We equip electronics plants with material transport and set each vehicle up for its site.
A customer whose staff now carry circuit-board magazines to the placement lines wants an automatic guided vehicle to do it, in the plant's orange.

1. Volume: 60 vehicles a year. Works cost: 25,000 euros each at most, with no more than 10,000 euros of tooling in all.
2. Load: one magazine, 355 mm long, 320 mm wide and 565 mm high, up to 50 kg. It may be carried only under its two long edges.
3. The stations take and give magazines at fixed heights from 300 to 1,100 mm. A handover at any height takes 20 s at most after docking.
4. The magazine stays on board when power fails.
5. When travelling: at most 800 mm wide, 1,250 mm long and 1,400 mm high, so that people see over it. Empty mass: 320 kg at most, for the raised floor.
6. Speed: 1 m/s laden. Ramps: up to 4 %.
7. Eight hours on one charge. It charges unattended from our 48 V supplies.
8. It shares its aisles with people and must meet ISO 3691-4. It stops for people on any side, and stop buttons are in reach all round. Hands near the moving load must be safe, and a trapped hand must come free without main power.
9. One person can push a dead vehicle aside.
10. No lines, wires or marks along the route. Orders come over the plant's 5G network.
11. We choose the controllers for each site. They clip on 35 mm rail, are up to 125 mm deep, and must be reached from one side of the vehicle, standing on its wheels.
12. Dry indoor air. Neither vehicle nor load may build up static charge.

# The design

**What the load and the stations ask**

The lift must travel 800 mm and carry 50 kg out to the edge of its platform. For the drives I take the mass limit plus the load, 370 kg. A 4 % ramp then takes 145 N, rolling about 73 N and a start at 0.5 m/s² 185 N: 403 N in all.

**Which way the magazine leaves**

Sideways transfer would let the vehicle stop alongside a station, but it opens a flank where people walk. I send the magazine out over the rear. Both sides become closed walls, and of the four sides only the rear stays open, towards the station. The price is that the vehicle must turn its back to every station. Mast and electrical cabinet stand in front. There is no roof over the lift, so a raised magazine passes above a body only 1,195 mm high.

**Keeping two driven wheels on the floor**

A steered front wheel needs room to swing round. Two driven wheels at mid-length turn the vehicle on the spot, with four castors 870 mm apart lengthwise. On rigid axles the driven wheels would hang at the foot of a ramp: 435 × 0.04 / 2 = 8.7 mm. So each sits on a trailing arm that drops 13 mm and rises 10.5 mm.

The spring is compressed 35.5 mm at 11.3 N/mm, which gives 401 N. Its lever of 235 mm against 150 mm makes that 628 N at the wheel, and the drive unit's weight adds about 100 N. At the foot of a 4 % ramp about 490 N is left on each wheel, so two wheels grip with 490 N at a friction of 0.5, against the 403 N needed.

Each wheel needs 403 × 0.075 / 2 = 15 N m. A bought 400 W servo with a 20:1 hub gearbox gives 23 N m. The gearbox bearings carry the 150 mm wheel, so no axle has to be made.

**A base that is also the battery box**

Two upright webs of 6.35 mm plate, 320 mm apart, are welded between a floor plate and a top plate, with two bulkheads across. The battery lies inside, 27 mm above the ground. A tube frame would need a separate battery case and a flat seat for the mast. Laser-cut S235 plate does all three jobs without tooling.

At peak torque the wheels push with 2 × 60 / 0.075 = 1,600 N at most, however well they grip. The web ends and four side stays therefore back up the bumper.

**Lifting 800 mm from one side**

A scissor lift would have to fold between a base 168 mm high and belts at 300 mm, and it would close gaps along its whole length. A belt hoist drops its load if the belt breaks. I use a 25 × 5 mm ball screw between two 20 mm profile rails.

- **Torque:** deck and load, about 75 kg, put 736 × 0.005 / 2π = 0.6 N m on the screw. The motor gives 1.27 × 1.5 = 1.9 N m.
- **Holding:** a 2 N m spring brake sits on the screw itself, beyond the drive belt. A pulse wheel tells a broken belt.
- **Rail blocks:** with the magazine at the mouth, the moment about the screw is 490 × 0.84 + 245 × 0.48 = 529 N m. Over blocks 100 mm apart on two rails, that is 2.6 kN a block, rated 17.8 kN.
- **Posts:** two 76.2 × 38.1 × 4.76 mm tubes carry the moment at about 17 MPa. Their bending lets the mouth dip about 1.6 mm with the deck up.

Welding pulls the posts out of line, so both are skimmed in one holding. An aluminium backplate with milled seats then aligns rails and screw.

**Two belts under two edges**

Rollers would need a drive to each one. Two 25 mm belts, 290 mm apart, carry exactly the permitted edges. They slide on aluminium beds. At a friction of 0.3 the shaft needs 490 × 0.3 × 0.026 = 3.8 N m, and the gear motor gives 5 N m. A V-guide under each belt keeps it in line. Acetal guides stand 4 mm clear of the magazine. Two spring-raised pins hold it, and solenoids pull them down, so a power failure leaves them up.

**Hands near the moving deck**

Safety edges frame the deck's underside. They trip after 5 mm and give 25 mm more. At 100 mm/s the lift needs 3 mm of reaction and 2.5 mm of ramp, 5.5 mm in all and within those 25 mm; the force on a hand is to be measured. Lift and belts run only while both scanners' fields are clear. The rear opening leaves 25 mm beside the deck. A light beam at the mouth stops lift and wheels while a magazine bridges deck and station.

An 8 mm hexagon on the screw's top, under a plug, lets a hand crank raise the deck 5 mm a turn. It slips the screw's brake, so the deck holds whenever the hand lets go.

**Seeing all round through a 19 mm gap**

Two 270° safety scanners at opposite corners look out between base and body, at about 183 mm. Each covers one end and one side. Their data also serves navigation, so the route needs no marks. The deck's side and rear edges stop at 196 mm, above the beam.

**Skins for sixty a year**

Moulded covers would use up the tooling budget several times over. The body is folded 1.52 mm steel, powder coated orange, on welded tube frames. Skin holes of 6.6 mm for M5 screws take up 0.8 mm of weld error. Front and rear share one skirt and one nose bracket, left and right one wheel cover. Machining is mostly kept to pieces that align or turn.

**Power and cables**

A bought 48 V, 30 Ah lithium iron phosphate pack holds 1,440 Wh. Contacts in the front bumper's notch charge it. Wheel motor and battery cables run inside the base and rise through the mast foot. An energy chain beside the mast feeds the deck. The controllers sit on two rails behind the front door.

**Building it and getting back in**

The base gets castors, drive arms, battery, skirts and scanners. Mast and conveyor are built on the bench and set in place. Cabinet back, side frames, wired panel, front shell and walls follow. Four screws and a bumper plug free a wheel cover. With the vehicle jacked up, eight more screws free the rim, which comes off sideways with its tyre. A scanner lifts out after three nuts.

**Check against the brief**

- **Cost:** not costed, nor is the tooling; every piece has to be priced against the 25,000 and 10,000 euros. Laser-cut sheet, shared end pieces and bought drives serve it. Edges of the large sheets are brushed by hand, which costs labour.
- **Load and heights:** met, 50 kg at 300 to 1,100 mm.
- **Handover:** met by calculation. 8 s of lift, under 1 s for the pins and 3.3 s of belt make about 12 s; to be timed. From the top height the deck then needs 8 s more to come down before the vehicle leaves. If the customer counts that too, it makes about 20 s, and the lift must run faster.
- **Power failure:** met for a magazine on board; the pins rise by spring. Half-way through a handover they can't rise, and it rests on belts and station. Whether it may wait there is the customer's to say.
- **Size:** met. 720 mm over the bumpers, 1,102 mm over the door latch, 1,237 mm over the antennas, against 800, 1,250 and 1,400 mm.
- **Mass:** estimated at 260 kg. Adding up the pieces gives nearer 280 kg, under the 320 kg allowed; to be weighed.
- **Speed:** met; the motors allow 1.18 m/s against 1 m/s.
- **Ramps:** the arms' travel suffices at foot and crest. The grip has a margin of a fifth at a friction of 0.5; to be tested on the customer's floor. A 5 % crest would need 10.9 mm of rise and is ruled out.
- **Eight hours:** 170 W × 8 h = 1,360 Wh leaves 6 %. That is thin: the 170 W are an estimate, to be worked out over a shift and tested. A pack aged to 80 % would miss, so a new one must hold 1,360 / 0.8 / 48 = 35.4 Ah.
- **Unattended charging:** missed with a bare 48 V supply, and to be tested. The contacts suit a 48 V supply, but a full charge needs one that reaches the pack's charging voltage. Its 15 cells want 15 × 3.65 = 55 V, so each charging station gets a step-up charger behind its contacts, at extra cost. At the contacts' 20 A it draws at least 55 × 20 / 48 = 23 A; the customer has to say whether the supplies give that.
- **People:** two scanners watch all sides. Five stop buttons face front and rear; from a flank one would have to reach round a corner to them, so each side wall has a button of its own, 980 mm up. It is wired in series with the rear button on its wall and takes no further input of the safety controller. ISO 3691-4 is to be tested. The thin bumper can't stop the vehicle from full speed; the scanners must. Down a 4 % ramp the least grip brakes at (490 − 145) / 370 = 0.93 m/s²: 0.54 m plus reaction, within their 3 m field.
- **Trapped hand:** met with the hand crank, which hangs in clips beside the mast, in reach from above. Cranking takes about 4.7 N m with no current at all, a pull of 52 N on its 90 mm arm. Either lift brake holds the deck alone, but work under the raised deck with the battery isolator off needs a prop that carries deck and load, 736 N, without screw or brakes. A 20 mm steel pin, clipped beside the crank, goes into a blind hole in the backplate, and the deck is wound down onto it with its belts at 900 mm. 736 N on a lever of 36 mm bend the pin with about 34 MPa. Whoever sets it still reaches under a deck that only the brakes hold. That stays open until the pin gets a holder to set it from outside.
- **Pushing:** a switch on a reserve battery opens the wheel brakes. Rolling takes about 73 N plus gearbox drag; to be tested.
- **Route and network:** scanner navigation and a 5G router; to be tested on site.
- **Controllers:** met. All are reached from the front. There is 140 mm of depth, but only about 118 mm behind the latch. It therefore sits 120 mm below the lower rail, where its cam clears controllers up to 145 mm high however it turns. Behind the door's strike the last 12 mm of a 410 mm rail would miss the 125 mm by about 1 mm, and at the other end hangs the door's earth lead. Both rails are therefore 386 mm long, with more than 125 mm in front of them all along.
- **Static:** antistatic belts and a trailing strap. Plain acetal guides would insulate, so they are cut from a static-dissipative grade, which costs more. The polycarbonate windows still insulate and need a dissipative coating. Dry air favours charge, so all this is to be tested in it.

I release the model below for one trial vehicle. The series waits for the costing, the charging supply, the open points and the tests above.

design.py (build123d, millimetres) builds the pieces and their assembly, and ends with product, the parts list, where each made piece names the folder of its shop programs. Its other words: bodies: what moves as one, the first standing still; joins: how the copies of a body hold; joints: a tree, each at 0 in the pose drawn; stops: copies that meet at the end of a range; couples: gears, screws, belts and cables; rolls: how it runs on the floor; springs: their two ends; cables: drawn only; order: each copy with the way it comes from, and how far; show: about six seconds of the product at work; along: threaded on before the wire is fixed; carries: the load of its use; yearly: how many are made in a year; spec: the ratings, loads, sizes and flows of such a product; drives: what moves each axis; tools: tool points with their payload; tolerances: datums, sizes and fits that matter, by piece. Part 1 of 6:

FILE: design.py
"""Magazine carrier: a laser-guided vehicle with two sprung drive wheels, a ball screw lift and a belt conveyor deck."""

import math
from functools import cache

from build123d import *


# Stock sheet, plate and tube
SKIN, GAUGE_14, GAUGE_13, GAUGE_11 = 1.52, 1.9, 2.28, 3.04
PLATE_5, PLATE_6, PLATE_8, PLATE_10, PLATE_13, PLATE_16, PLATE_19 = 4.76, 6.35, 7.94, 9.53, 12.7, 15.88, 19.05
TUBE, TUBE_WIDE, TUBE_DEEP, WALL, WALL_HEAVY, WALL_MAST = 25.4, 38.1, 76.2, 2.4, 3, 4.76

# Metric screws: ISO 273 clearance holes, coarse pitches, ISO 4762, ISO 7380 and ISO 4017 heads
CLEAR = {3: 3.4, 4: 4.5, 5: 5.5, 6: 6.6, 8: 9, 10: 11}
PITCH = {3: 0.5, 4: 0.7, 5: 0.8, 6: 1, 8: 1.25, 10: 1.5}
CORE = {3: 2.5, 4: 3.3, 5: 4.2, 6: 5, 8: 6.8, 10: 8.5}
CAP_HEAD = {3: (5.5, 2.5), 4: (7, 3), 5: (8.5, 4), 6: (10, 5), 8: (13, 6)}
BUTTON_HEAD = {3: (5.7, 1.65, 2), 4: (7.6, 2.2, 2.5), 5: (9.5, 2.75, 3), 6: (10.5, 3.3, 4)}
HEX_HEAD = {5: (8, 3.5), 8: (13, 5.3)}
CLINCH = {3: (4.2, 6.3, 1.5), 4: (5.4, 7.9, 2), 5: (6.4, 8.7, 2)}  # hole, body, height
RIVET_HOLE, RIVET_HEAD = 7, 1  # blind rivet nut M5; the skins lie on the heads
SKIN_HOLE = 6.6  # for M5: the skins float 0.8 on frames that are drilled after welding
COUNTERSINK = 11.2  # ISO 10642 M5
CLIP_D, CLIP_T, CLIP_HX, CLIP_OFF = 16, 1.2, 16, 20  # P-clip: bundle, band, from the bundle to the screw, standoff
CLIP_R, CLIP_LEGS = CLIP_D / 2 + CLIP_T, 2 * CLIP_T + 0.2
CIRCLIP = {10: (9.6, 1, 1.8, 3.3), 15: (14.3, 1, 2.2, 3.6), 20: (19, 1.2, 2.6, 4), 25: (23.9, 1.2, 3, 4.4)}  # DIN 471: groove, thickness, back, lugs
LEAD_IN = 0.5
BEND_RELIEF = 4
EDGE_BREAK = 0.3  # brushed off the cut edges of sheets that are too large to tumble

# Body
HALF_W = 350
HALF_L = 540
HEIGHT = 1195
CORNER_R = 50
BODY_Z = 190  # lower edge of the body, above the scanning gap
CREASE_Z = 1065
SLOPE = 57
SEAM_Y = -428
STRIP_Y = -375  # rear edge of the top strip
WALL_TOP_Y = 75
CAP_W = 30
BAY_HALF = 225  # rear opening, with 25 for a finger beside the deck
RETURN_W = 15
INNER_X, INNER_Y = HALF_W - SKIN, HALF_L - SKIN
RIDGE_Y = -INNER_Y + (HEIGHT - SKIN - CREASE_Z) / math.tan(math.radians(SLOPE))
RIDGE_R = 3
WINDOW_Y, WINDOW_Z = -190, 731
WINDOW_W, WINDOW_H, MULLION = 152, 233, 48
PANE_T, PANE_LAP, TAPE_T = 2, 10, 1

# Fittings of the front
DOOR_W, DOOR_H, DOOR_D, DOOR_Z, DOOR_GAP = 412, 531, 15, 496.5, 3
LOUVRE_L, LOUVRE_W, LOUVRE_H = 50, 12, 5
LOUVRE_PITCH, LOUVRE_COUNT = (69, 20.5), (4, 17)
HINGE_X, HINGE_OUT, HINGE_SPAN, HINGE_L, HINGE_LEAF = -(DOOR_W + DOOR_GAP) / 2, 5.5, 430, 40, 16
HINGE_HOLES = (10.5, 24)  # from the pin, and apart
DOOR_SWING, SEAL_T, SEAL_ROOM, STRIKE_L = 110, 3, 2, 400
LATCH_X, LATCH_UP, LATCH_L, LATCH_W, LATCH_BARREL = 157, -62, 95, 28, 19  # its cam turns below the lower rail's controllers
LATCH_HOLES, LATCH_BUTTON = (-22, -66), (11, -62)
COVER_W, COVER_H, COVER_Z, COVER_HOLES = 156, 182, 890, (136, 162)
POCKET_Z, POCKET_H, POCKET_Y = 938, 210, -475
POCKET_X = HALF_W - CORNER_R
POCKET_LEDGE = 0.5  # the shell stands back from the pocket's side wall, for the weld
HANDLE_X, HANDLE_D, HANDLE_SPAN, HANDLE_OUT, HANDLE_R = 326, 15.875, 146, 42, 20
SCREEN_S, SCREEN_W, SCREEN_H, SCREEN_D, SCREEN_LIP = 74, 140, 82, 32, 6
SCREEN_HOLES, SCREEN_DRAW = 80, 1
STOP_X, STOP_S, STOP_HOLE, LEGEND = 263, 80, 22.3, 46
ANTENNA_X, ANTENNA_Y = 257, -424
TOP_SCREWS_X, TOP_SCREW_Y = (122, 305), -395
LOW_SCREW_X, LOW_SCREW_Z = 184, 203
SHELL_SCREW_Y, WALL_SCREW_Y = -444, -412
SCREW_ROWS, TOP_ROW = (280, 545, 807, 1070), 1170

# Skirt and its fittings
BASE_Z = 168
SKIRT_Z, SKIRT_TOP, SKIRT_FLANGE = 38, BASE_Z + GAUGE_11, 28
SKIRT_FRONT, SKIRT_SIDE = 255, 445  # how far the top flanges run
NOTCH_HALF, NOTCH_Z = 108, 62
BUMPER_H, BUMPER_T = 14, 10
BUMPER_LEAD_X, BUMPER_LEAD_UP, BUMPER_PORT = 125, 9.5, 4.5
SKIRT_IN, SKIRT_LOW, SKIRT_LOW_X = HALF_W - GAUGE_11, 31, 140  # a lower flange stiffens the skirt behind the bumper
RIB_SIZE, RIB_Z = (308, 19), NOTCH_Z + 0.5  # over the notch a rib does
JOINT_Y, JOINT_GAP, JOINT_HOLES, JOINT_Z, JUMPER_OFF = 210, 1, (28, 60), 112, 35  # a wheel cover lies between the two skirts on each side
SKIRT_END = JOINT_Y + JOINT_GAP / 2
RECESS_X, RECESS_Z, RECESS_W, RECESS_D = 231, 126, 58, 30  # the stop button stands proud by more than its travel, and inside the bumper
WALL_STOP_X, WALL_STOP_Z, SIDE_STOP_Y = 264, 980, 100  # two at the loading end, and one on each side
SONAR_X, SONAR_Z = 134, 128
PORT_Z, PORT_H, PORT_ARC = 136, 40, (14, 64)  # the opening in the left corner
BUTTON_Z, BUTTON_OUT, BUTTON_TURN = 130, 33, 39
CONTACT_X, CONTACT_Z, CONTACT_D = 47, 50, 15
LED_X, LED_Y, LED_PITCH, LED_COUNT = 56, -519, 27, 12
LIGHT_L, LIGHT_W, LIGHT_HOLES = 350, 14, (-162, 0, 162)
LIGHT_TAIL, LIGHT_R, LIGHT_PLUG = 16, 2, (-184, 3)
GUIDE_SHEET, LENS_R, LENS_SPINE, LENS_GAP = 4, 5.5, 6, 0.3

# Chassis
UNDER_Z = BASE_Z - PLATE_6
TOP_MARGIN = 7
FLOOR_Z, FLOOR_HALF = 22, (170, 387)
FLOOR_TOP = FLOOR_Z + PLATE_5
WEB_X, WEB_DEEP, WEB_PORTS = 160, 380, ((-250, 128, 44), (445, 134, 26))
PROW_Y, PROW_Z, PROW_W, PROW_PORT = HALF_L - 4, (40, 130), 28, (488, 138, 20)  # both ends of each web reach down to 1 behind the skirt, and take a push on the bumper
STAY_W, STAY_Z, STAY_END = 50, 57, SKIRT_IN - PLATE_6  # at the sides four stays do
MOTOR_WINDOW, WEB_CLIPS, WEB_WINDOW, WEB_WINDOWS = (90, 140), ((-110, 110, 330), 137), (100, 60, 15), ((130, 76), (290, 76))
BULKHEADS_Y, BULKHEAD_WINDOW, BULKHEAD_UP = (-180, 372), (260, 76, 15), 8
CASTOR_X, CASTOR_Y, CASTOR_H, CASTOR_D, CASTOR_OFF, CASTOR_HX, CASTOR_HY = 232, 435, 100, 75, 30, 80, 60
BEAM_W, BEAM_TOP, EAR = 84, CASTOR_H + PLATE_10, 36
SILL_X, SILL_Y, SILL_L, SILL_HOLES = 277, (-390, 30, 390), 80, 50
SCANNER_X, SCANNER_Y, SCANNER_TURN = POCKET_X, CORNER_R - HALF_L, 45  # each scanner sees one end and one whole side
SCANNER_W, SCANNER_H, SCANNER_HOLES, SCANNER_PLUG, SCANNER_PLUGS = 70, 90, 40, 30, (1, -16)
SCANNER_OFF, SCANNER_STUDS, SCANNER_LOBE = 5, ((-43, 0), (43, -8), (20, 43)), 7.5  # three studs, turned from above, level its plate on their bonded nuts
SCANNER_Z, SCANNER_WINDOW = BEAM_TOP + SCANNER_OFF + GAUGE_11, (134, 148)
BATTERY_Y, BATTERY_SIZE, BATTERY_HOLES = 205, (300, 280, 122), (240, 300)
LID_Y, LID_SIZE, LID_HOLES = 110, (356, 560), (336, 255)
HATCHES = ((205, 304, 324), (-70, 280, 160))  # middle, width, length
LIFT_HATCH = (-125, 155, 114)  # from x, to x, length
BELT_HATCH, BELT_LID_AT, BELT_LID_SIZE, BELT_LID_HOLES = (-40, -190), (59.5, -220), (236, 84), 217  # a hand reaches the lift belt from the bay
NOSE_W, NOSE_Y, NOSE_HOLES, NOSE_FOOT = 200, -516, 80, (60, -460)
JUNCTION_Y, JUNCTION_SIZE, JUNCTION_HOLES, PORT_PITCH = -462, (140, 30, 22), 124, 14

# Drive units
WHEEL_D, WHEEL_W, RIM_D, DRUM_D, RIM_CIRCLE = 150, 45, 130, 100, 115
AXLE_Z = WHEEL_D / 2
ARM_X = 222  # inner face of the suspension arm
PIVOT_Y, PIVOT_D, PIVOT_BAR, PIVOT_END = -150, 25, 28.575, 246
SLEEVE_X, SLEEVE_D, SLEEVE_SEAT, BUSH_D, BUSH_L, BUSH_FLANGE = 188, 42, 36, 28, 21.5, 1.5
GEARBOX_D, GEARBOX_CIRCLE, GEARBOX_FLANGE, DRUM_FLANGE, WHEEL_RATIO = 110, 92, 15, 10, 20
SERVO_W, SERVO_L, SERVO_PILOT, SERVO_CIRCLE, SERVO_SHAFT, SERVO_FLANGE = 60, 165, 50, 70, 14, 8  # the usual 60 mm servo flange
SERVO_PLUGS, SERVO_SHAFT_L = (82, 106), 30
SPRING_Y, SPRING_D, SPRING_WIRE, SPRING_COILS, SPRING_FREE = 85, 44, 4.5, 6, 109.5  # 11.3 N/mm: 730 N on each wheel, and 430 N at the foot of a 5 % ramp
SPRING_X = ARM_X + PLATE_19 / 2
TAIL_HALF, SEAT_T, POST_H, SHOULDER_L = 15, 4, 61, 45
SPRING_Z = AXLE_Z + TAIL_HALF + SEAT_T
CAP_SIZE, CAP_HOLES = (48, 92), 72
ARM_SWING = (-5, 4)  # the wheel drops 13, to keep the floor at the foot of a 5 % ramp, and rises 10.5

# Lift
STROKE, LEAD, OVERRUN = 800, 5, 6
MAST_X, MAST_Y, MAST_TOP = 150, -340, 1176  # the cabinet in front of it is 140 deep from DIN rail to door
FOOT_TOP, FOOT_SIZE, FOOT_HOLES = BASE_Z + PLATE_13, (440, 152), (376, 38)
DOWEL_D, DOWEL_L, DOWEL_SPAN = 6, 16, 416
DOWEL_HOLE, DOWEL_SLIP, DOWEL_SLOT = DOWEL_D - 0.01, DOWEL_D + 0.03, 10  # pressed into the top plate alone; the foot slips over them with one hole and one slot
CABLE_X, CABLE_WINDOW = -83, (74, 70, 10)
POST_SKIM, SKIM_FROM = 0.6, 9  # milled off both posts of the welded mast in one holding, down to 4 above their 5 mm fillets
MAST_FRONT, MAST_BACK, MAST_SIDE = MAST_Y - TUBE_DEEP / 2, MAST_Y + TUBE_DEEP / 2 - POST_SKIM, MAST_X + TUBE_WIDE / 2
BACK_Z, BACK_ROWS, BACK_RELIEF = 184, tuple(range(230, 1131, 180)), (124, FOOT_TOP + SKIM_FROM + 3)  # its lower corners clear the fillets
BACK_T, BACK_HALF, POST_SEAT_X = 12, MAST_SIDE - 1, 134  # the backplate is the datum of rails and screw: its seats for the posts and bearing blocks are milled to BACK_T
BACK_FACE = MAST_BACK + BACK_T
RAIL_X, RAIL_W, RAIL_PITCH, RAIL_HOLES = 110, 20, 60, 17
RAIL_SUNK, RAIL_ROOM = 2, 2  # each rail lies in a milled seat, against its left shoulder
RAIL_Y, RAIL_Z, RAIL_L = BACK_FACE - RAIL_SUNK, (BACK_Z + MAST_TOP) / 2, MAST_TOP - BACK_Z
BLOCK_Z, BLOCK_H, BLOCK_L, BLOCK_HOLES = (230, 330), 30, 77.5, (32, 36)
CARRIAGE_Y, CARRIAGE_Z, CARRIAGE_T = RAIL_Y + BLOCK_H, (204, 422), 15.5
SUPPORT_Z, SUPPORT_W, SUPPORT_L, SUPPORT_CENTRE, SUPPORT_HOLES = 186, 88, 35, 34, (70, 19)  # BK20
SUPPORT_COLLAR, SUPPORT_GRIP, SUPPORT_SEAT = 2, 41.5, SUPPORT_W + 0.1
SCREW_Y, SCREW_D, JOURNAL_D, SCREW_END_D = MAST_BACK - SUPPORT_CENTRE, 25, 20, 17
NUT_D, NUT_L, NUT_FLANGE, NUT_CIRCLE, NUT_ANGLES = 40, 51, 10, 51, (0, 45, 135, 180, 225, 315)  # DIN 69051 flange
BRACKET_W, BRACKET_H, BRACKET_Z, BRACKET_HOLES = 64, 45, 248, (42, 25)
NECK_W, NECK_R, NECK_Y = 6, 10, 47  # the bracket's neck runs between the two slot covers
BUFFER_D, BUFFER_H, BUFFER_OFF = 20, 15, 35
SLOT_W, SLOT_Z = 72, (BRACKET_Z - BUFFER_H - OVERRUN, BRACKET_Z + BRACKET_H + BUFFER_H + STROKE + OVERRUN)
SLIT, SLOT_COVER, SLOT_COVER_Z, SLOT_COVER_HOLES = 8, (52, 895), 669.5, (49, 210)  # ISO 13857: a slit of 8 asks for 20 to the screw, and has 35
HEAD_H, HEAD_Z, HEAD_HOLES, HEAD_BORE = 20, SLOT_Z[1], 60, 42
SCREW_TOP = HEAD_Z + 4
BRAKE_D, BRAKE_L, BRAKE_CIRCLE, BRAKE_BORE, BRAKE_NOTCH = 76, 37, 66, 10, 40  # on the screw itself: 2 N m against the 0.6 that deck and load put on it
BRAKE_Z, BRAKE_FLANGE, BRAKE_DISC, BRAKE_ARMATURE, BRAKE_HUB = HEAD_Z + HEAD_H, 5, 5.5, 4, (18, 14)
# Hand drive: an 8 mm socket on the screw's top, through a plugged hole in the hood, winds the deck 5 a turn. The screw's brake slips meanwhile, and holds whenever the hand lets go.
# Raising deck and load takes 2.7 N m with the motor's brake opened by the release switch, and 4.7 N m with no current at all.
CRANK_FLATS, CRANK_L, CRANK_TOP, CRANK_PORT = 8, 12, MAST_TOP - 2, 20
CRANK_ROD, CRANK_ARM, CRANK_SHAFT = 10, 90, 80  # in use the arm turns above the raised carriage
PROP_D, PROP_L, PROP_DEEP = 20, 52, 11  # for work under the deck: the carriage plate rests on this pin, and the safety edge behind keeps it in
PROP_AT = (-72, CARRIAGE_Z[0] + 600 - PROP_D / 2)  # its blind hole in the backplate
PULLEY_TOP, PULLEY_L, PULLEY_MID, END_WASHER_T = 162, 28, 18, 2
PULSE_D, PULSE_NOTCH, PULSE_COUNT, PULSE_AT, PULSE_GAP = 80, (14, 17), 6, 34, 1.5  # its switch tells a broken belt
LIFT_TEETH, LIFT_CENTRES = (30, 20), 87.1
TAKE_UP = (7, 3)  # of both timing belts: slack to slip it over the flanges, and stretch
TAKE_UP_OFF = (TAKE_UP[1] - TAKE_UP[0]) / 2
MOTOR_PLATE, CLAMPS_X, CLAMP_Y, CLAMP_EDGE = 72, (72, 142), MAST_Y + 65, 9
JACK_BLOCK, JACK_LUG, JACK_X, JACK_UP, JACK_L = (18, 16), (16, 18), 50, 10, 30
TARGET, TARGET_GAP = (70, 358), 2
LIMITS = ((TARGET[0], TARGET[1] - 2), (TARGET[0], TARGET[1] + STROKE + 2))  # flush with the backplate; they mark the ends of the stroke, where the drive creeps

# Conveyor deck
DECK_Z = 300  # at its lowest the safety edges stay above the scanning gap, overrun included
SIDE_X = 185
SIDE_IN, SIDE_Y, SIDE_END = SIDE_X - PLATE_13, CARRIAGE_Y + CARRIAGE_T, 535
SIDE_Z, SIDE_TOP, SIDE_RAMP = 243, 340, (-155, -20)
SIDE_ROWS, SIDE_MID, SIDE_FOOT = (245, 290, 335, 410), SIDE_X - PLATE_13 / 2, (SIDE_Y + 25, 223)
ROLLER_D, ROLLER_W, BELT_W, BELT_T, BELT_X = 50, 32, 25, 2, 145
VEE, GROOVE_DEEP, BED_GROOVE, ROLLER_GROOVE = (6, 4, 4), 5, 8, 10  # a K6 guide under each belt runs in the bed's groove, which takes the side force when a magazine is pushed across
SHAFT_Y, IDLER_Y, SHAFT_Z = -205, 503, DECK_Z - BELT_T - ROLLER_D / 2
SHAFT_D, SHAFT_BAR, SHAFT_END, BEARING_D, BEARING_W = 15, 19.05, 219, 32, 9
BEARING_SEAT, SIDE_SEAT = BEARING_D - 0.012, BEARING_D + 0.01  # M7 where the outer ring turns, H7 where it stands
ROLLER_IN = BELT_X - ROLLER_W / 2
AXLE_BAR, AXLE_NECK, AXLE_FLATS, AXLE_END = 25.4, 16, 12, 198  # each idler has its own axle, slot and jack screw
IDLER_SLOT, IDLER_JACK_L, IDLER_DRAW = (488, 515), 40, 6  # each belt is laced with its idler forward, and then drawn tight enough to grip both ways
BELT_L = round(2 * (IDLER_Y - IDLER_DRAW - SHAFT_Y) + math.pi * ROLLER_D)
KEY_W, KEY_L, KEY_SUNK = 5, 20, 3  # DIN 6885 A
BAR_Y, BAR_HOLES = (-125, 165, 440), 20
BAR_TOP = DECK_Z - BELT_T - PLATE_13
BED_Y, BED_LAND, BED_LEAD, BED_SINK, BED_HOLES = (SHAFT_Y + 16, IDLER_Y - IDLER_DRAW - 14), 3, 1, 6.5, 22  # the beds' mitred ends fill the nips to within 2 of the drive pulleys and 5 of the idlers
PAN_HALF, PAN_FRONT, PAN_RISE, PAN_HOLES, PAN_BUFFERS = 125, -165, DECK_Z + 24, 105, (90, DECK_Z + 8)
PAN_END, PAN_DROP = 530, 34
TRAY_R, TRAY_FRONT, TRAY_STEP = 2.5, SIDE_Y + 1, SIDE_FOOT[0] + 4  # the tray shuts in both return strands, and its lip the idlers up to their axles, 5 from the belts at most
GUIDE_T, GUIDE_H, GUIDE_Z, GUIDE_Y, GUIDE_L, GUIDE_HOLES = 8, 30, DECK_Z + 22, 150, 570, (-246, -82, 82, 246)
MOUTH_Y, MOUTH_Z, MOUTH_H, MOUTH_LAP, MOUTH_ANGLE, MOUTH_HOLES = GUIDE_Y + GUIDE_L / 2, DECK_Z - 1, 25, 5, 10, (13, 43)  # catches a magazine that comes 21 aside
# Safety edges frame the whole underside. They trip after 5 and give 25 more; from 100 mm/s the lift stands after 5.5 (30 ms, and a ramp of 0.05 s), or after 13 on its brakes alone.
EDGE_W, EDGE_H, EDGE_WALL, EDGE_RAIL = 25, 45, 2, (7, 1.5, 16)  # the C-rail's height, wall and mouth
SIDE_EDGE_Y, SIDE_EDGE_L, SIDE_EDGE_HOLES = 147, 720, (-330, -110, 110, 330)
END_EDGES_Y, END_EDGE_L, END_EDGE_HOLES = (TRAY_FRONT + EDGE_W / 2, SIDE_END - TRAY_R - EDGE_W / 2), 382, (-SIDE_MID, SIDE_MID)
TRAY_PORT, GAP_PORT, LEAD_PORT = (-110, -185), (468, 266), 14
GAP_BEAM, GAP_AT, GAP_SIZE, GAP_HOLES, GAP_OFF = (538, DECK_Z + 7), (527, DECK_Z), (30, 26, 7), ((-10, -8), (2, -8)), 6  # a beam just behind the deck sees a magazine that bridges deck and station
GEAR_MOTOR_D, GEAR_MOTOR_L, GEAR_MOTOR_CIRCLE, GEAR_MOTOR_BOSS, GEAR_MOTOR_SHAFT = 56, 135, 44, 32, 12
GEAR_PLATE, GEAR_PLATE_HOLES = (76, 60), (60, 30)  # its screws stand clear of pulley and belt
DECK_TEETH, DECK_CENTRES, DECK_PULLEY_X = 30, 100, 191
GUARD_OFF, GUARD_W, GUARD_L, GUARD_HOLES = 40, 80, 162, 22
PIN_X, PIN_Y, PIN_D, PIN_STROKE, PIN_HOLES = 70, 218, 16, 25, 48
SOLENOID_SIZE = (60, 36)
PHOTOCELLS_Y = (-80, 110, 400)
DECK_JUNCTION = (-50, 373)
MAGAZINE = (320, 355, 565)

# Side frames and cabinet
STRIP_Z = BASE_Z + TUBE
FRAME_Z, FRAME_X, FRAME_TOP = STRIP_Z + PLATE_8, INNER_X - RIVET_HEAD - TUBE / 2, 1188
FRONT_POST_Y, POSTS_Y = -417, (30, 432)
FRAME_STRIP, FRAME_PAD = 32, SILL_L + 4  # the foot reaches in only over the sills, so that the scanners lift out past it
RAIL_ROW, RAIL_SCREWS_Y = 1062, (WINDOW_Y, 140, POSTS_Y[1])
SHOULDER_Z = RAIL_ROW + TUBE / 2 + SKIN
POST_BACK = FRONT_POST_Y + TUBE_DEEP / 2
CABINET_Y, HOOD_Z = POST_BACK + RIVET_HEAD, MAST_TOP + 1
TOOL_OFF, TOOL_PEG, CRANK_STOW, PROP_STOW = 12, 8, (200, 975), (250, 985)  # crank and prop pin hang in clips on the cabinet's back
TOOL_PEGS = ((CRANK_STOW[0], CRANK_STOW[1] + 35), (CRANK_STOW[0] + CRANK_ARM / 2, CRANK_STOW[1] + CRANK_SHAFT), (PROP_STOW[0], PROP_STOW[1] + PROP_L / 2))
CABINET_ROWS, TAB_ROWS, TAB_TOP, CABINET_TAB_Y = (330, 700, 1110), (330, 700, 1030), 1085, MAST_Y + 10
CHAIN_X, CHAIN_W, CHAIN_H, CHAIN_R, CHAIN_INSIDE = -222, 47, 15, 75, (40, 10.3)
CHAIN_END, CHAIN_HOLES, CHAIN_Z = (15, 25), (28, 13), (1060, 307)  # its end pieces: tunnel and tray; their screws; fixed and moving end
CHAIN_Y = (CABINET_Y + 2 * SKIN, CABINET_Y + 2 * SKIN + 2 * CHAIN_R)  # the faces that the two ends lie on
CHAIN_FLOOR = (CHAIN_H - CHAIN_INSIDE[1]) / 2
TROUGH_W, TROUGH_D, TROUGH_Z, CHAIN_BRACKET_H = CHAIN_W + 4, 30, (230, 1090), 46
GROMMETS, CHAIN_PORT, CHAIN_PORT_D = ((-300, 225), (300, 225)), (CHAIN_X, 1121), 34
EYE_Z = 1172
SHELF_HALF, SHELF_LIP, SHELF_ROW = 248, 212, 222
PANEL_OFF, PANEL_HALF, PANEL_Z, PANEL_ROWS = 10, 210, (285, 1000), (470, 785, 980)
PANEL_Y = MAST_FRONT - PANEL_OFF - GAUGE_13
PANEL_PORT, PANEL_WINDOW = (-80, 792), (88, 54, 10)
DRIVES_X, DRIVES_Z, DRIVE_SIZE, DRIVE_HOLES = (-140, -45, 50), 378, (86, 136, 36), 148
BOARD_AT, BOARD_SIZE, BOARD_HOLES, BOARD_OFF, BOARD_T = (153, 398), (90, 80), (80, 70), 10, 1.6
BOARD_R, BOARD_PLUGS = 3, {"supply": (-26, 32), "outputs": (0.5, 32), "fan": (27, 32), "control": (38, -12)}
COMPUTER_AT, COMPUTER_SIZE, COMPUTER_HOLES = (0, COVER_Z), (106, 104, 50), (70, 118)  # it comes out through the service hatch
SERVICE_AT, SERVICE_SIZE, SERVICE_HOLES, SERVICE_OFF, SERVICE_PITCH, SERVICE_DEEP = (152, 320), (108, 64), (33, 50), 40, 33, 35
FAN_AT, FAN_W, FAN_T, FAN_HOLES = (255, 435), 120, 25, 105  # on the cabinet's back: it draws air in through the louvres and over the drives
GRILLE_D, GRILLE_SLOT, GRILLE_PITCH, GRILLE_COUNT = 114, 7, 10, 11
DIN_Z, DIN_L, DIN_H, DIN_HOLES = (555, 700), 386, 7.5, 374  # EN 60715 rail 35 x 7.5; both lie behind the door, and end short of its strike
MODULES = {  # rail, x, width, height, depth
    "Service fuse": (0, -179, 18, 90, 68), "Converter fuse": (0, -160, 18, 90, 68), "Battery isolator": (0, -132, 36, 90, 76), "Contactor": (0, -90, 45, 90, 110), "Drive fuses": (0, 16, 72, 90, 68),
    "Converter": (0, 73, 40, 125, 114), "Conveyor relay": (0, 103, 18, 99, 115), "Brake reserve": (0, 136, 45, 90, 107), "Conveyor driver": (0, 175, 30, 90, 80),
    "Router": (1, -166, 45, 90, 95), "Ethernet switch": (1, -115, 56, 90, 90), "Safety controller": (1, -30, 112, 96, 121), "Motion controller": (1, 67, 80, 90, 75), "Terminal strip": (1, 148, 80, 90, 62)}
CONTACTOR_PITCH = 46

SIDES = (-1, 1)
LEFT, RIGHT, FRONT, REAR, UP, DOWN = (-1, 0, 0), (1, 0, 0), (0, -1, 0), (0, 1, 0), (0, 0, 1), (0, 0, -1)
CUT = Mode.SUBTRACT


def at(origin, z=UP, x=None):
    """A place: its origin, the way that its z points, and its x."""
    return Plane(origin, x_dir=x or (REAR if abs(z[0]) > 0.9 else RIGHT), z_dir=z).location


def grid(dx, dy, nx=2, ny=2, middle=(0, 0)):
    return [(middle[0] + dx * (i - (nx - 1) / 2), middle[1] + dy * (k - (ny - 1) / 2)) for i in range(nx) for k in range(ny)]


def circle(d, angles):
    return [(d / 2 * math.cos(math.radians(a)), d / 2 * math.sin(math.radians(a))) for a in angles]


def block(x0, x1, y0, y1, z0, z1, mode=Mode.ADD):
    with Locations(((x0 + x1) / 2, (y0 + y1) / 2, (z0 + z1) / 2)):
        Box(abs(x1 - x0), abs(y1 - y0), abs(z1 - z0), mode=mode)


def disc(d, z0, z1, spots=((0, 0),), mode=Mode.ADD):
    with Locations(*[(x, y, (z0 + z1) / 2) for x, y in spots]):
        Cylinder(d / 2, abs(z1 - z0), mode=mode)


def drill(d, depth, places):
    """Holes that go down the z of their places."""
    with Locations(*places):
        Cylinder(d / 2, depth, align=(Align.CENTER, Align.CENTER, Align.MAX), mode=CUT)


def tap(d, depth, places):
    """Blind threads, drilled three pitches deeper."""
    drill(d, depth, places)
    drill(CORE[d], depth + 3 * PITCH[d], places)


def lead_in(part, *diameters):
    """Chamfers both mouths of these bores."""
    chamfer([e for e in part.edges().filter_by(GeomType.CIRCLE) if any(abs(2 * e.radius - d) < 0.001 for d in diameters)], LEAD_IN)


def deburred(blank, t, welded=lambda middle: False):
    """A cut sheet with its outline and windows broken on both faces. Round holes, and edges whose middles lie in a welded seam, stay square."""
    with BuildPart() as sheet:
        add(blank)
        normals = {}
        for face in sheet.faces():
            for edge in face.edges():
                normals.setdefault(edge, []).append(face.normal_at(edge @ 0.5))
        cut = [edge for edge, ways in normals.items() if abs(ways[0].dot(ways[-1])) < 0.5 and abs(edge.length - t) > 0.01]
        chamfer([edge for edge in cut if not edge.is_closed and not welded(edge @ 0.5)], EDGE_BREAK)
    return sheet.part


def holes(d, spots):
    """Round holes in the sketch at hand."""
    with Locations(*spots):
        Circle(d / 2, mode=CUT)


def outline(points, plane=Plane.XY):
    with BuildSketch(plane) as sketch:
        Polygon(*points, align=None)
    return sketch.sketch


def turned(profile):
    """Revolves a half section (radius, z) about z."""
    revolve(outline(profile, Plane.XZ), Axis.Z)


def bent(points, t, radii, plane):
    """The section of a folded sheet: the metal lies left of the line, and the radii are inside ones."""
    line = [Vector(p) for p in points]
    ways = [(b - a).normalized() for a, b in zip(line, line[1:])]
    lefts = [Vector(-w.Y, w.X) for w in ways]
    other = [line[0] + lefts[0] * t, *(p + (m + n) * (t / (1 + m.dot(n))) for p, m, n in zip(line[1:], lefts, lefts[1:])), line[-1] + lefts[-1] * t]
    turns = [a.cross(b).Z > 0 for a, b in zip(ways, ways[1:])]
    radii = radii if isinstance(radii, tuple) else (radii,) * len(turns)
    with BuildSketch(plane) as section:
        with BuildLine():
            FilletPolyline(*line, radius=[r + t * left for r, left in zip(radii, turns)])
            FilletPolyline(*other, radius=[r + t * (not left) for r, left in zip(radii, turns)])
            Line(line[0], other[0])
            Line(line[-1], other[-1])
        make_face()
    return section.sketch


def tube(w, h, wall, plane):
    with BuildSketch(plane) as section:
        RectangleRounded(w, h, 1.5 * wall)
        RectangleRounded(w - 2 * wall, h - 2 * wall, 0.5 * wall, mode=CUT)
    return section.sketch


def on_slope(x, s):
    """A place on the outside of the screen panel, s up from the crease."""
    c, n = math.cos(math.radians(SLOPE)), math.sin(math.radians(SLOPE))
    return at((x, -INNER_Y + s * c - SKIN * n, CREASE_Z + s * n + SKIN * c), (0, -n, c))


def on_panel(x, z, out=0):
    """A place on the front of the electrical panel."""
    return at((x, PANEL_Y - out, z), FRONT)


# Hole patterns that two pieces share
SKIRT_SCREWS = [(x, -HALF_L + 15) for x in (-225, -160, 245)] + [(s * (HALF_W - 15), y) for s in SIDES for y in (-410, -320)]
JOINT_SCREWS = [p for s in SIDES for p in grid(*JOINT_HOLES, middle=(s * JOINT_Y, JOINT_Z))]
LIGHT_SCREWS = [(LED_X + x, LED_Y) for x in LIGHT_HOLES]
LIGHT_PORT = (LED_X + LIGHT_PLUG[0], LED_Y + 25)
LID_SCREWS = grid(*LID_HOLES, 2, 3, (0, LID_Y))
BELT_LID_SCREWS = grid(BELT_LID_HOLES, 0, 2, 1, BELT_LID_AT)
MAST_BOLTS = grid(*FOOT_HOLES, 2, 4)
MAST_DOWELS = grid(DOWEL_SPAN, 0, 2, 1)
FRAME_SCREWS = [y + s * SILL_HOLES / 2 for y in SILL_Y for s in SIDES]
CASTOR_SCREWS = [p for s in SIDES for p in grid(CASTOR_HX, CASTOR_HY, middle=(s * CASTOR_X, -CASTOR_Y))]
SCANNER_PLACE = Pos(SCANNER_X, SCANNER_Y, SCANNER_Z) * Rot(0, 0, SCANNER_TURN)
SCANNER_SCREWS = grid(SCANNER_HOLES, SCANNER_HOLES)
STUD_SPOTS = [tuple((SCANNER_PLACE * Pos(p)).position)[:2] for p in SCANNER_STUDS]
CORNER_PLACE = Pos(-POCKET_X, CORNER_R - HALF_L, BEAM_TOP) * Rot(0, 0, -BUTTON_TURN)
CORNER_HOLES = grid(28, 0, 2, 1, (0, -12))
CORNER_SCREWS = [tuple((CORNER_PLACE * Pos(p)).position)[:2] for p in CORNER_HOLES]
JUNCTION_SCREWS = grid(JUNCTION_HOLES, 0, 2, 1, (0, JUNCTION_Y))
NOSE_SCREWS = grid(NOSE_FOOT[0], 0, 2, 1, (0, NOSE_FOOT[1]))
SERVO_SCREWS = circle(SERVO_CIRCLE, range(45, 360, 90))
GEARBOX_SCREWS = circle(GEARBOX_CIRCLE, range(0, 360, 60))
RIM_SCREWS = circle(RIM_CIRCLE, range(0, 360, 45))
SUPPORT_SCREWS = grid(*SUPPORT_HOLES, middle=(0, SUPPORT_Z + SUPPORT_L / 2))
BRAKE_SCREWS = circle(BRAKE_CIRCLE, range(0, 360, 120))
MOTOR_PLATE_SCREWS = [(x, CLAMP_Y) for x in CLAMPS_X]
SLOT_COVER_SCREWS = grid(2 * SLOT_COVER_HOLES[0], SLOT_COVER_HOLES[1], 2, 5, (0, SLOT_COVER_Z))
RAIL_SCREWS = grid(2 * RAIL_X, RAIL_PITCH, 2, RAIL_HOLES, (0, RAIL_Z))
BLOCK_SCREWS = [p for s in SIDES for z in BLOCK_Z for p in grid(*BLOCK_HOLES, middle=(s * RAIL_X, z))]
BRACKET_SCREWS = grid(*BRACKET_HOLES, middle=(0, BRACKET_Z + BRACKET_H / 2))
HEAD_SCREWS = grid(HEAD_HOLES, 0, 2, 1, (0, HEAD_Z + HEAD_H / 2))
SIDE_SCREWS = [(s * SIDE_MID, z) for s in SIDES for z in SIDE_ROWS]
BAR_SCREWS = [(y + s * BAR_HOLES / 2, BAR_TOP - TUBE / 2) for y in BAR_Y for s in SIDES]
GEAR_MOTOR_SCREWS = circle(GEAR_MOTOR_CIRCLE, range(45, 360, 90))
GEAR_PLATE_SCREWS = grid(*GEAR_PLATE_HOLES)
CHAIN_SCREWS = grid(CHAIN_HOLES[0], 0, 2, 1, (0, CHAIN_HOLES[1]))
GUARD_SCREWS = grid(0, GUARD_HOLES, 1, 2, (SHAFT_Y, SHAFT_Z + DECK_CENTRES / 2))
PIN_SCREWS = [p for s in SIDES for p in grid(PIN_HOLES, 0, 2, 1, (s * PIN_X, PIN_Y))]
PAN_SCREWS = [(s * PAN_HOLES, y) for s in SIDES for y in BAR_Y]
EDGE_SCREWS_Y = (*END_EDGES_Y, *(SIDE_EDGE_Y + y for y in SIDE_EDGE_HOLES))
GAP_SCREWS = [(GAP_AT[0] + y, GAP_AT[1] + z) for y, z in GAP_HOLES]
TOP_SCREWS = [(s * x, TOP_SCREW_Y) for s in SIDES for x in TOP_SCREWS_X]
WALL_SCREWS = [(WALL_SCREW_Y, z) for z in (*SCREW_ROWS, TOP_ROW)] + [(y, z) for y in POSTS_Y for z in SCREW_ROWS[:3]] + [(y, RAIL_ROW) for y in RAIL_SCREWS_Y] + [(POSTS_Y[0], TOP_ROW)]
SHELL_SCREWS = [(SHELL_SCREW_Y, z) for z in SCREW_ROWS]
LOW_SCREWS = [(s * LOW_SCREW_X, LOW_SCREW_Z) for s in SIDES]
EYE_SCREWS = grid(0, 18, 1, 2, (POSTS_Y[0], EYE_Z))
COVER_SCREWS = grid(*COVER_HOLES, middle=(0, COVER_Z))
LEAF_SCREWS = {s: [(HINGE_X + s * HINGE_HOLES[0], k * HINGE_SPAN / 2 + j * HINGE_HOLES[1] / 2) for k in SIDES for j in SIDES] for s in SIDES}
LATCH_SCREWS = [(LATCH_X, LATCH_UP + v) for v in LATCH_HOLES]
PANEL_SCREWS = [(s * MAST_X, z) for s in SIDES for z in PANEL_ROWS]
DRIVE_SCREWS = [p for x in DRIVES_X for p in grid(0, DRIVE_HOLES, 1, 2, (x, DRIVES_Z))]
COMPUTER_SCREWS = grid(*COMPUTER_HOLES, middle=COMPUTER_AT)
FAN_SCREWS = grid(FAN_HOLES, FAN_HOLES, middle=FAN_AT)
DIN_SCREWS = [(s * DIN_HOLES / 2, z) for z in DIN_Z for s in SIDES]
SERVICE_SCREWS = grid(*SERVICE_HOLES, middle=SERVICE_AT)
PANEL_NUTS = DRIVE_SCREWS + COMPUTER_SCREWS + SERVICE_SCREWS + DIN_SCREWS
BOARD_SCREWS = grid(*BOARD_HOLES, middle=BOARD_AT)


# ---------------------------------------------------------------- Chassis weldment

@cache
def top_plate_blank():
    ends = lambda spots: [(s * x, s * y) for s in SIDES for x, y in spots]
    with BuildPart() as plate:
        with BuildSketch():
            RectangleRounded(2 * (HALF_W - TOP_MARGIN), 2 * (HALF_L - TOP_MARGIN), CORNER_R - TOP_MARGIN)
            with Locations(*ends([(SCANNER_X + 20, SCANNER_Y - 20)])):
                RectangleRounded(*SCANNER_WINDOW, 8, mode=CUT)
            for y, w, length in HATCHES:
                with Locations((0, y)):
                    RectangleRounded(w, length, 6, mode=CUT)
            with Locations(((LIFT_HATCH[0] + LIFT_HATCH[1]) / 2, MAST_Y)):
                RectangleRounded(LIFT_HATCH[1] - LIFT_HATCH[0], LIFT_HATCH[2], 6, mode=CUT)
            with Locations((LIFT_HATCH[1], BELT_HATCH[1])):
                RectangleRounded(LIFT_HATCH[1] - BELT_HATCH[0], BELT_HATCH[1] - MAST_Y, 6, align=(Align.MAX, Align.MAX), mode=CUT)
            holes(SPRING_D + 1.5, [(s * SPRING_X, SPRING_Y) for s in SIDES])
            holes(LEAD_PORT, ends([LIGHT_PORT]))
            holes(9, ends(JUNCTION_SCREWS + CORNER_SCREWS))  # for the driver
            holes(3, ends(LIGHT_SCREWS))
            holes(5, ends(SKIRT_SCREWS) + LID_SCREWS + BELT_LID_SCREWS)
            holes(6, grid(2 * SPRING_X, CAP_HOLES, middle=(0, SPRING_Y)))
            holes(6, [(x, MAST_Y + y) for x, y in MAST_BOLTS])
            holes(DOWEL_HOLE, [(x, MAST_Y + y) for x, y in MAST_DOWELS])
        extrude(amount=PLATE_6)
    return plate.part


@cache
def make_top_plate():
    return deburred(top_plate_blank(), PLATE_6)


@cache
def floor_plate_blank():
    with BuildPart() as plate:
        with BuildSketch():
            RectangleRounded(2 * FLOOR_HALF[0], 2 * FLOOR_HALF[1], 8)
            holes(5, grid(*BATTERY_HOLES, middle=(0, BATTERY_Y)))
        extrude(amount=PLATE_5)
    return plate.part


@cache
def make_floor_plate():
    return deburred(floor_plate_blank(), PLATE_5)


@cache
def make_web():
    prow = [(CASTOR_Y + BEAM_W / 2 + 3, BEAM_TOP), (PROW_Y - PROW_W, PROW_Z[0]), (PROW_Y, PROW_Z[0]), (PROW_Y, PROW_Z[1]), (PROW_Y - PROW_W, UNDER_Z)]
    half = [(WEB_DEEP, FLOOR_TOP), (WEB_DEEP, BEAM_TOP), *prow]
    with BuildPart() as web:
        with BuildSketch():
            Polygon(*half, *[(-y, z) for y, z in half[::-1]], align=None)
            RectangleRounded(MOTOR_WINDOW[0], 2 * MOTOR_WINDOW[1], 15, mode=CUT)
            with Locations(*WEB_WINDOWS):
                RectangleRounded(*WEB_WINDOW, mode=CUT)
            holes(PIVOT_BAR + 0.4, [(PIVOT_Y, AXLE_Z)])
            for y, z, d in WEB_PORTS:
                holes(d, [(y, z)])
            holes(PROW_PORT[2], [(s * PROW_PORT[0], PROW_PORT[1]) for s in SIDES])
            holes(4, [(y, WEB_CLIPS[1] - CLIP_HX) for y in WEB_CLIPS[0]])
        extrude(amount=PLATE_6 / 2, both=True)
    return web.part


@cache
def make_bulkhead():
    with BuildPart() as plate:
        with BuildSketch():
            Rectangle(2 * WEB_X - PLATE_6, UNDER_Z - FLOOR_TOP)
            with Locations((0, BULKHEAD_UP)):
                RectangleRounded(*BULKHEAD_WINDOW, mode=CUT)
        extrude(amount=PLATE_6 / 2, both=True)
    return plate.part


@cache
def make_castor_beam():
    with BuildPart() as beam:
        with BuildSketch() as flat:
            with Locations((0, -CASTOR_Y)):
                Rectangle(2 * (SCANNER_X + EAR), BEAM_W)
            with Locations(*[(s * SCANNER_X, SCANNER_Y) for s in SIDES]):
                RectangleRounded(2 * EAR, 2 * EAR, 20)
            fillet(flat.vertices().group_by(Axis.Y)[-1], 20)
            with Locations(*STUD_SPOTS):
                Circle(SCANNER_LOBE)
            holes(8, CASTOR_SCREWS)
            holes(5, NOSE_SCREWS + CORNER_SCREWS + STUD_SPOTS)
            holes(4, JUNCTION_SCREWS)
        extrude(amount=PLATE_10)
    return beam.part


@cache
def make_sill():
    with BuildPart() as sill:
        Box(TUBE_WIDE, SILL_L, TUBE)
        tap(8, 15, [(x, y, TUBE / 2) for x, y in grid(0, SILL_HOLES, 1, 2)])
    return sill.part


STAY_L = STAY_END - WEB_X - PLATE_6 / 2


@cache
def make_skirt_stay():
    with BuildPart() as stay:
        extrude(tube(TUBE, TUBE, WALL, Plane.XY), amount=STAY_L)
    return stay.part


@cache
def make_stay_plate():
    """A skirt and a wheel cover meet on it."""
    with BuildPart() as plate:
        with BuildSketch():
            with Locations((0, PROW_Z[0])):
                Rectangle(STAY_W, UNDER_Z - PROW_Z[0], align=(Align.CENTER, Align.MIN))
            holes(5, grid(*JOINT_HOLES, middle=(0, JOINT_Z)))
            holes(7, [(0, STAY_Z)])  # vents the tube
        extrude(amount=PLATE_6)
    return plate.part


PIVOT_SHOULDER = SLEEVE_X - BUSH_FLANGE
PIVOT_GROOVE = ARM_X + PLATE_19 + BUSH_FLANGE + 0.2
PIVOT_RUN = PIVOT_D - 0.04  # h9 in the bushes


@cache
def make_pivot_shaft():
    r, g = PIVOT_RUN / 2, CIRCLIP[PIVOT_D][0] / 2
    half = [(PIVOT_BAR / 2, PIVOT_SHOULDER), (r, PIVOT_SHOULDER), (r, PIVOT_GROOVE), (g, PIVOT_GROOVE), (g, PIVOT_GROOVE + 1.3), (r, PIVOT_GROOVE + 1.3), (r, PIVOT_END - 0.5), (r - 0.5, PIVOT_END), (0, PIVOT_END)]
    with BuildPart() as shaft:
        turned([(r, -z) for r, z in half[::-1]] + half)
    return shaft.part


# ---------------------------------------------------------------- Suspension

@cache
def make_suspension_arm():
    with BuildPart() as arm:
        with BuildSketch() as flat:
            run, big, small = -PIVOT_Y, GEARBOX_D / 2, 30
            lean = math.asin((big - small) / run)
            touch = lambda x, r, s: (x - r * math.sin(lean), s * r * math.cos(lean))
            Polygon(touch(PIVOT_Y, small, -1), touch(0, big, -1), touch(0, big, 1), touch(PIVOT_Y, small, 1), align=None)
            Circle(big)
            with Locations((PIVOT_Y, 0)):
                Circle(small)
            Rectangle(SPRING_Y + 24, 2 * TAIL_HALF, align=(Align.MIN, Align.CENTER))
            fillet([v for v in flat.vertices() if abs(abs(v.Y) - TAIL_HALF) < 0.01 and v.X < SPRING_Y], 8)
            holes(SERVO_PILOT, [(0, 0)])
            holes(SLEEVE_SEAT, [(PIVOT_Y, 0)])
            holes(5, SERVO_SCREWS)
            holes(CLEAR[6], GEARBOX_SCREWS)
        extrude(amount=PLATE_19)
        lead_in(arm, SERVO_PILOT, SLEEVE_SEAT)
        drill(10, 2 * TAIL_HALF, [at((SPRING_Y, TAIL_HALF, PLATE_19 / 2), REAR)])
    return arm.part


SLEEVE_L, SLEEVE_PRESS = ARM_X + PLATE_19 - SLEEVE_X, SLEEVE_SEAT + 0.05


@cache
def make_pivot_sleeve():
    step, b = ARM_X - SLEEVE_X, BUSH_D / 2
    with BuildPart() as sleeve:
        turned([(b + 0.5, 0), (SLEEVE_D / 2 - 0.5, 0), (SLEEVE_D / 2, 0.5), (SLEEVE_D / 2, step), (SLEEVE_PRESS / 2, step), (SLEEVE_PRESS / 2, SLEEVE_L - 1),
                (SLEEVE_PRESS / 2 - 0.5, SLEEVE_L), (b + 0.5, SLEEVE_L), (b, SLEEVE_L - 0.5), (b, 0.5)])
    return sleeve.part


POST_STUD, POST_SPIGOT, POST_D, POST_RELIEF, POST_THREAD = 20, (34, 12), 22, (7.6, 3.15), 16


@cache
def make_spring_post():
    with BuildPart() as post:
        turned([(0, -POST_STUD), (4, -POST_STUD), (5, 1 - POST_STUD), (5, -POST_RELIEF[1]), (POST_RELIEF[0] / 2, -POST_RELIEF[1]), (POST_RELIEF[0] / 2, 0), (SPRING_D / 2, 0),
                (SPRING_D / 2, SEAT_T), (POST_SPIGOT[0] / 2, SEAT_T),
                (POST_SPIGOT[0] / 2, POST_SPIGOT[1]), (POST_D / 2, POST_SPIGOT[1] + 8), (POST_D / 2, POST_H - 0.5), (POST_D / 2 - 0.5, POST_H), (0, POST_H)])
        tap(8, POST_THREAD, [(0, 0, POST_H)])
        drill(6.2, POST_D, [at((POST_D / 2, 0, 30), RIGHT)])  # for the tommy bar that tightens it, with thread lock
    return post.part


@cache
def make_wheel_spring():
    with BuildPart() as spring:
        disc(SPRING_D, 0, BASE_Z - SPRING_Z)
        disc(SPRING_D - 2 * SPRING_WIRE, 0, BASE_Z - SPRING_Z, mode=CUT)
    return spring.part


@cache
def make_spring_cap():
    with BuildPart() as cap:
        with BuildSketch():
            RectangleRounded(*CAP_SIZE, 8)
            SlotOverall(32, 11, rotation=90, mode=CUT)
            holes(CLEAR[6], grid(0, CAP_HOLES, 1, 2))
        extrude(amount=PLATE_6)
    return cap.part


# ---------------------------------------------------------------- Base

@cache
def battery_lid_blank():
    with BuildPart() as lid:
        with BuildSketch():
            RectangleRounded(*LID_SIZE, 10)
            holes(CLEAR[5], grid(*LID_HOLES, 2, 3))
        extrude(amount=GAUGE_14)
    return lid.part


@cache
def make_battery_lid():
    return deburred(battery_lid_blank(), GAUGE_14)

@cache
def make_belt_lid():
    with BuildPart() as lid:
        with BuildSketch():
            RectangleRounded(*BELT_LID_SIZE, 10)
            holes(CLEAR[5], grid(BELT_LID_HOLES, 0, 2, 1))
        extrude(amount=GAUGE_14)
    return lid.part


@cache
def make_scanner_plate():
    with BuildPart() as plate:
        with BuildSketch():
            RectangleRounded(SCANNER_W, SCANNER_W, 15)
            for stud in SCANNER_STUDS:
                SlotCenterPoint(Vector(stud) * 0.75, stud, 2 * SCANNER_LOBE)
            holes(CLEAR[5], SCANNER_SCREWS + list(SCANNER_STUDS))
        extrude(amount=-GAUGE_11)
    return plate.part


@cache
def skirt_blank():
    t, root = GAUGE_11, SKIRT_TOP - 2 * GAUGE_11 - 1
    upper = lambda s, face: [(s * face, root - 5), (s * face, SKIRT_TOP), (s * (face - SKIRT_FLANGE), SKIRT_TOP)][::s]
    lower = lambda s, face: [(s * (face - SKIRT_FLANGE), SKIRT_LOW), (s * face, SKIRT_LOW), (s * face, SKIRT_Z + 5)][::s]
    with BuildPart() as skirt:
        with BuildSketch(Plane.XY.offset(SKIRT_Z)):
            RectangleRounded(2 * HALF_W, 2 * HALF_L, CORNER_R)
            RectangleRounded(2 * (HALF_W - t), 2 * (HALF_L - t), CORNER_R - t, mode=CUT)
            with Locations((0, -SKIRT_END)):
                Rectangle(2 * HALF_L, 2 * HALF_L, align=(Align.CENTER, Align.MIN), mode=CUT)
        extrude(amount=root - SKIRT_Z)
        extrude(bent(upper(-1, HALF_L), t, t, Plane.YZ), amount=SKIRT_FRONT, both=True)
        for s in SIDES:
            extrude(bent(lower(-1, HALF_L), t, t, Plane.YZ.offset(s * SKIRT_LOW_X)), amount=SKIRT_FRONT - SKIRT_LOW_X, dir=(s, 0, 0))
            for lip in (upper, lower):
                extrude(bent(lip(s, HALF_W), t, t, Plane.XZ.offset(SKIRT_END)), amount=SKIRT_SIDE - SKIRT_END, dir=FRONT)
        with BuildSketch(Plane.XZ.offset(HALF_L)):
            with Locations((0, SKIRT_Z)):
                RectangleRounded(2 * NOTCH_HALF, 2 * (NOTCH_Z - SKIRT_Z), 2)
            with Locations((RECESS_X, RECESS_Z)):
                RectangleRounded(RECESS_W, RECESS_W, 8)
            with Locations(*[(s * SONAR_X, SONAR_Z) for s in SIDES]):
                Circle(18.4 / 2)
            with Locations(*[(s * BUMPER_LEAD_X, SKIRT_Z + BUMPER_LEAD_UP) for s in SIDES], (0, NOTCH_Z + BUMPER_LEAD_UP)):
                Circle(BUMPER_PORT / 2)
        extrude(amount=-t, mode=CUT)
        with BuildSketch(Plane.XY.offset(PORT_Z)):
            with Locations((-POCKET_X, CORNER_R - HALF_L)):
                Polygon((0, 0), *circle(4 * CORNER_R, [270 - a for a in PORT_ARC[::-1]]), align=None)
        extrude(amount=PORT_H / 2, both=True, mode=CUT)
        drill(CLEAR[5], t, [(x, y, SKIRT_TOP) for x, y in SKIRT_SCREWS])
        drill(CLEAR[3], t, [(x, y, SKIRT_TOP) for x, y in LIGHT_SCREWS])
        drill(SKIN_HOLE, t, [at((s * HALF_W, y, z), (s, 0, 0)) for s in SIDES for y, z in JOINT_SCREWS if y < -JOINT_Y])
        drill(BUMPER_PORT, t, [at((HALF_W, -JOINT_Y - JUMPER_OFF, SKIRT_Z + BUMPER_LEAD_UP), RIGHT)])
    return skirt.part


@cache
def make_skirt():
    return deburred(skirt_blank(), GAUGE_11)


@cache
def make_skirt_corner():
    """Carries the lower flange on round the rolled corner."""
    with BuildPart() as corner:
        extrude(bent([(SKIRT_FRONT, -HALF_L), (HALF_W, -HALF_L), (HALF_W, -SKIRT_SIDE)], SKIRT_FLANGE, CORNER_R - SKIRT_FLANGE, Plane.XY), amount=PLATE_6 / 2, both=True)
    return corner.part


@cache
def make_skirt_rib():
    with BuildPart() as rib:
        with BuildSketch():
            Rectangle(*RIB_SIZE, align=(Align.CENTER, Align.MIN))
        extrude(amount=PLATE_6)
    return rib.part


@cache
def wheel_cover_blank():
    """With its four screws out, the rim and its tyre come off sideways."""
    t, inner = GAUGE_11, HALF_W - SKIRT_FLANGE
    with BuildPart() as cover:
        extrude(bent([(inner, SKIRT_LOW), (HALF_W, SKIRT_LOW), (HALF_W, SKIRT_TOP), (inner, SKIRT_TOP)], t, t, Plane.XZ), amount=SKIRT_END - JOINT_GAP, both=True)
        drill(SKIN_HOLE, t, [at((HALF_W, y, z), RIGHT) for y, z in JOINT_SCREWS if abs(y) < JOINT_Y])
        drill(BUMPER_PORT, t, [at((HALF_W, JUMPER_OFF - JOINT_Y, SKIRT_Z + BUMPER_LEAD_UP), RIGHT)])
    return cover.part


@cache
def make_wheel_cover():
    return deburred(wheel_cover_blank(), GAUGE_11)


def tray(w, h, d, t):
    """A sheet with four edges folded down, its outer face on z = 0."""
    rim = lambda half: [(half, -d), (half, 0), (-half, 0), (-half, -d)]
    extrude(bent(rim(w / 2), t, t, Plane.XZ), amount=h / 2 - 2 * t, both=True)
    extrude(bent(rim(h / 2), t, t, Plane.YZ), amount=w / 2 - 2 * t, both=True)


@cache
def make_button_recess():
    with BuildPart() as box:
        tray(RECESS_W + 2 * SKIN, RECESS_W + 2 * SKIN, RECESS_D, SKIN)
        drill(STOP_HOLE, SKIN, [(0, 0, 0)])
    return box.part


@cache
def make_button_bracket():
    with BuildPart() as bracket:
        extrude(bent([(-BUTTON_OUT, 48), (-BUTTON_OUT, 0), (0, 0)], GAUGE_14, GAUGE_14, Plane.YZ), amount=26, both=True)
        drill(CLEAR[5], GAUGE_14, [(x, y, GAUGE_14) for x, y in CORNER_HOLES])
        drill(18.4, GAUGE_14, [at((0, -BUTTON_OUT, BUTTON_Z - BEAM_TOP), FRONT)])
    return bracket.part


@cache
def make_nose_bracket():
    with BuildPart() as bracket:
        extrude(bent([(NOSE_FOOT[1] + 14, CASTOR_H), (NOSE_Y, CASTOR_H), (NOSE_Y, SKIRT_Z - 5)], GAUGE_11, 3.5, Plane.YZ), amount=NOSE_W / 2, both=True)
        drill(CLEAR[5], GAUGE_11, [(x, y, CASTOR_H) for x, y in NOSE_SCREWS])
        drill(CLINCH[5][0], GAUGE_11, [at((s * NOSE_HOLES, NOSE_Y, CONTACT_Z), FRONT) for s in SIDES])
        drill(24, GAUGE_11, [at((s * CONTACT_X, NOSE_Y, CONTACT_Z), FRONT) for s in SIDES])
    return bracket.part


NOSE_BLOCK, NOSE_SINK = (2 * NOTCH_HALF - 6, 22, 20), 6


@cache
def make_contact_block():
    with BuildPart() as insulator:
        block(-NOSE_BLOCK[0] / 2, NOSE_BLOCK[0] / 2, -NOSE_BLOCK[1] / 2, NOSE_BLOCK[1] / 2, 0, NOSE_BLOCK[2])
        mounts = [(s * NOSE_HOLES, 0, NOSE_BLOCK[2]) for s in SIDES]
        drill(CLEAR[5], NOSE_BLOCK[2], mounts)
        drill(10, NOSE_SINK, mounts)
        drill(CLEAR[6], NOSE_BLOCK[2], [(s * CONTACT_X, 0, NOSE_BLOCK[2]) for s in SIDES])
    return insulator.part


CONTACT_H, CONTACT_L, CONTACT_THREAD = 4, 35, 17


@cache
def make_charging_contact():
    with BuildPart() as contact:
        turned([(0, -CONTACT_L), (2.3, -CONTACT_L), (3, 0.7 - CONTACT_L), (3, 0), (CONTACT_D / 2, 0), (CONTACT_D / 2, CONTACT_H - 1), (CONTACT_D / 2 - 1, CONTACT_H), (0, CONTACT_H)])
    return contact.part


@cache
def make_light_board():
    with BuildPart() as board:
        with BuildSketch():
            with Locations((-LIGHT_TAIL / 2, 0)):
                RectangleRounded(LIGHT_L + LIGHT_TAIL, LIGHT_W, LIGHT_R)
            holes(3.2, [(x, 0) for x in LIGHT_HOLES])
        extrude(amount=BOARD_T)
    return board.part


@cache
def make_light_guide():
    """The LEDs shine into its back edge, and out through a lens in front of each."""
    with BuildPart() as guide:
        with BuildSketch():
            RectangleRounded(LED_PITCH * LED_COUNT, LENS_SPINE, 1, align=(Align.CENTER, Align.MAX))
            with Locations(*grid(LED_PITCH, 0, LED_COUNT, 1, (0, -LENS_SPINE))):
                Circle(LENS_R)
        extrude(amount=GUIDE_SHEET)
    return guide.part


# ---------------------------------------------------------------- Mast and lift

def take_up_slots(spots, rotation=0):
    """For M6 screws that move with a motor, in the sketch at hand."""
    with Locations(*[Pos(spot) * Rot(0, 0, rotation) * Pos(TAKE_UP_OFF, 0) for spot in spots]):
        SlotCenterToCenter(sum(TAKE_UP), CLEAR[6], mode=CUT)


@cache
def make_mast_foot():
    axis = SCREW_Y - MAST_Y
    with BuildPart() as foot:
        with BuildSketch():
            RectangleRounded(*FOOT_SIZE, 10)
            holes(44, [(0, axis)])
            holes(12, [(0, axis - PULSE_AT)])  # M12 x 1
            with Locations((LIFT_CENTRES + TAKE_UP_OFF, axis)):
                RectangleRounded(SERVO_W + sum(TAKE_UP) + 2, SERVO_W + 4, 4, mode=CUT)
            with Locations((CABLE_X, 0)):
                RectangleRounded(*CABLE_WINDOW, mode=CUT)
            take_up_slots([(x, y - MAST_Y) for x, y in MOTOR_PLATE_SCREWS])
            holes(CLEAR[6], MAST_BOLTS)
            holes(DOWEL_SLIP, MAST_DOWELS[:1])
            with Locations(MAST_DOWELS[1]):
                SlotOverall(DOWEL_SLOT, DOWEL_SLIP, mode=CUT)
        extrude(amount=PLATE_13)
    return foot.part
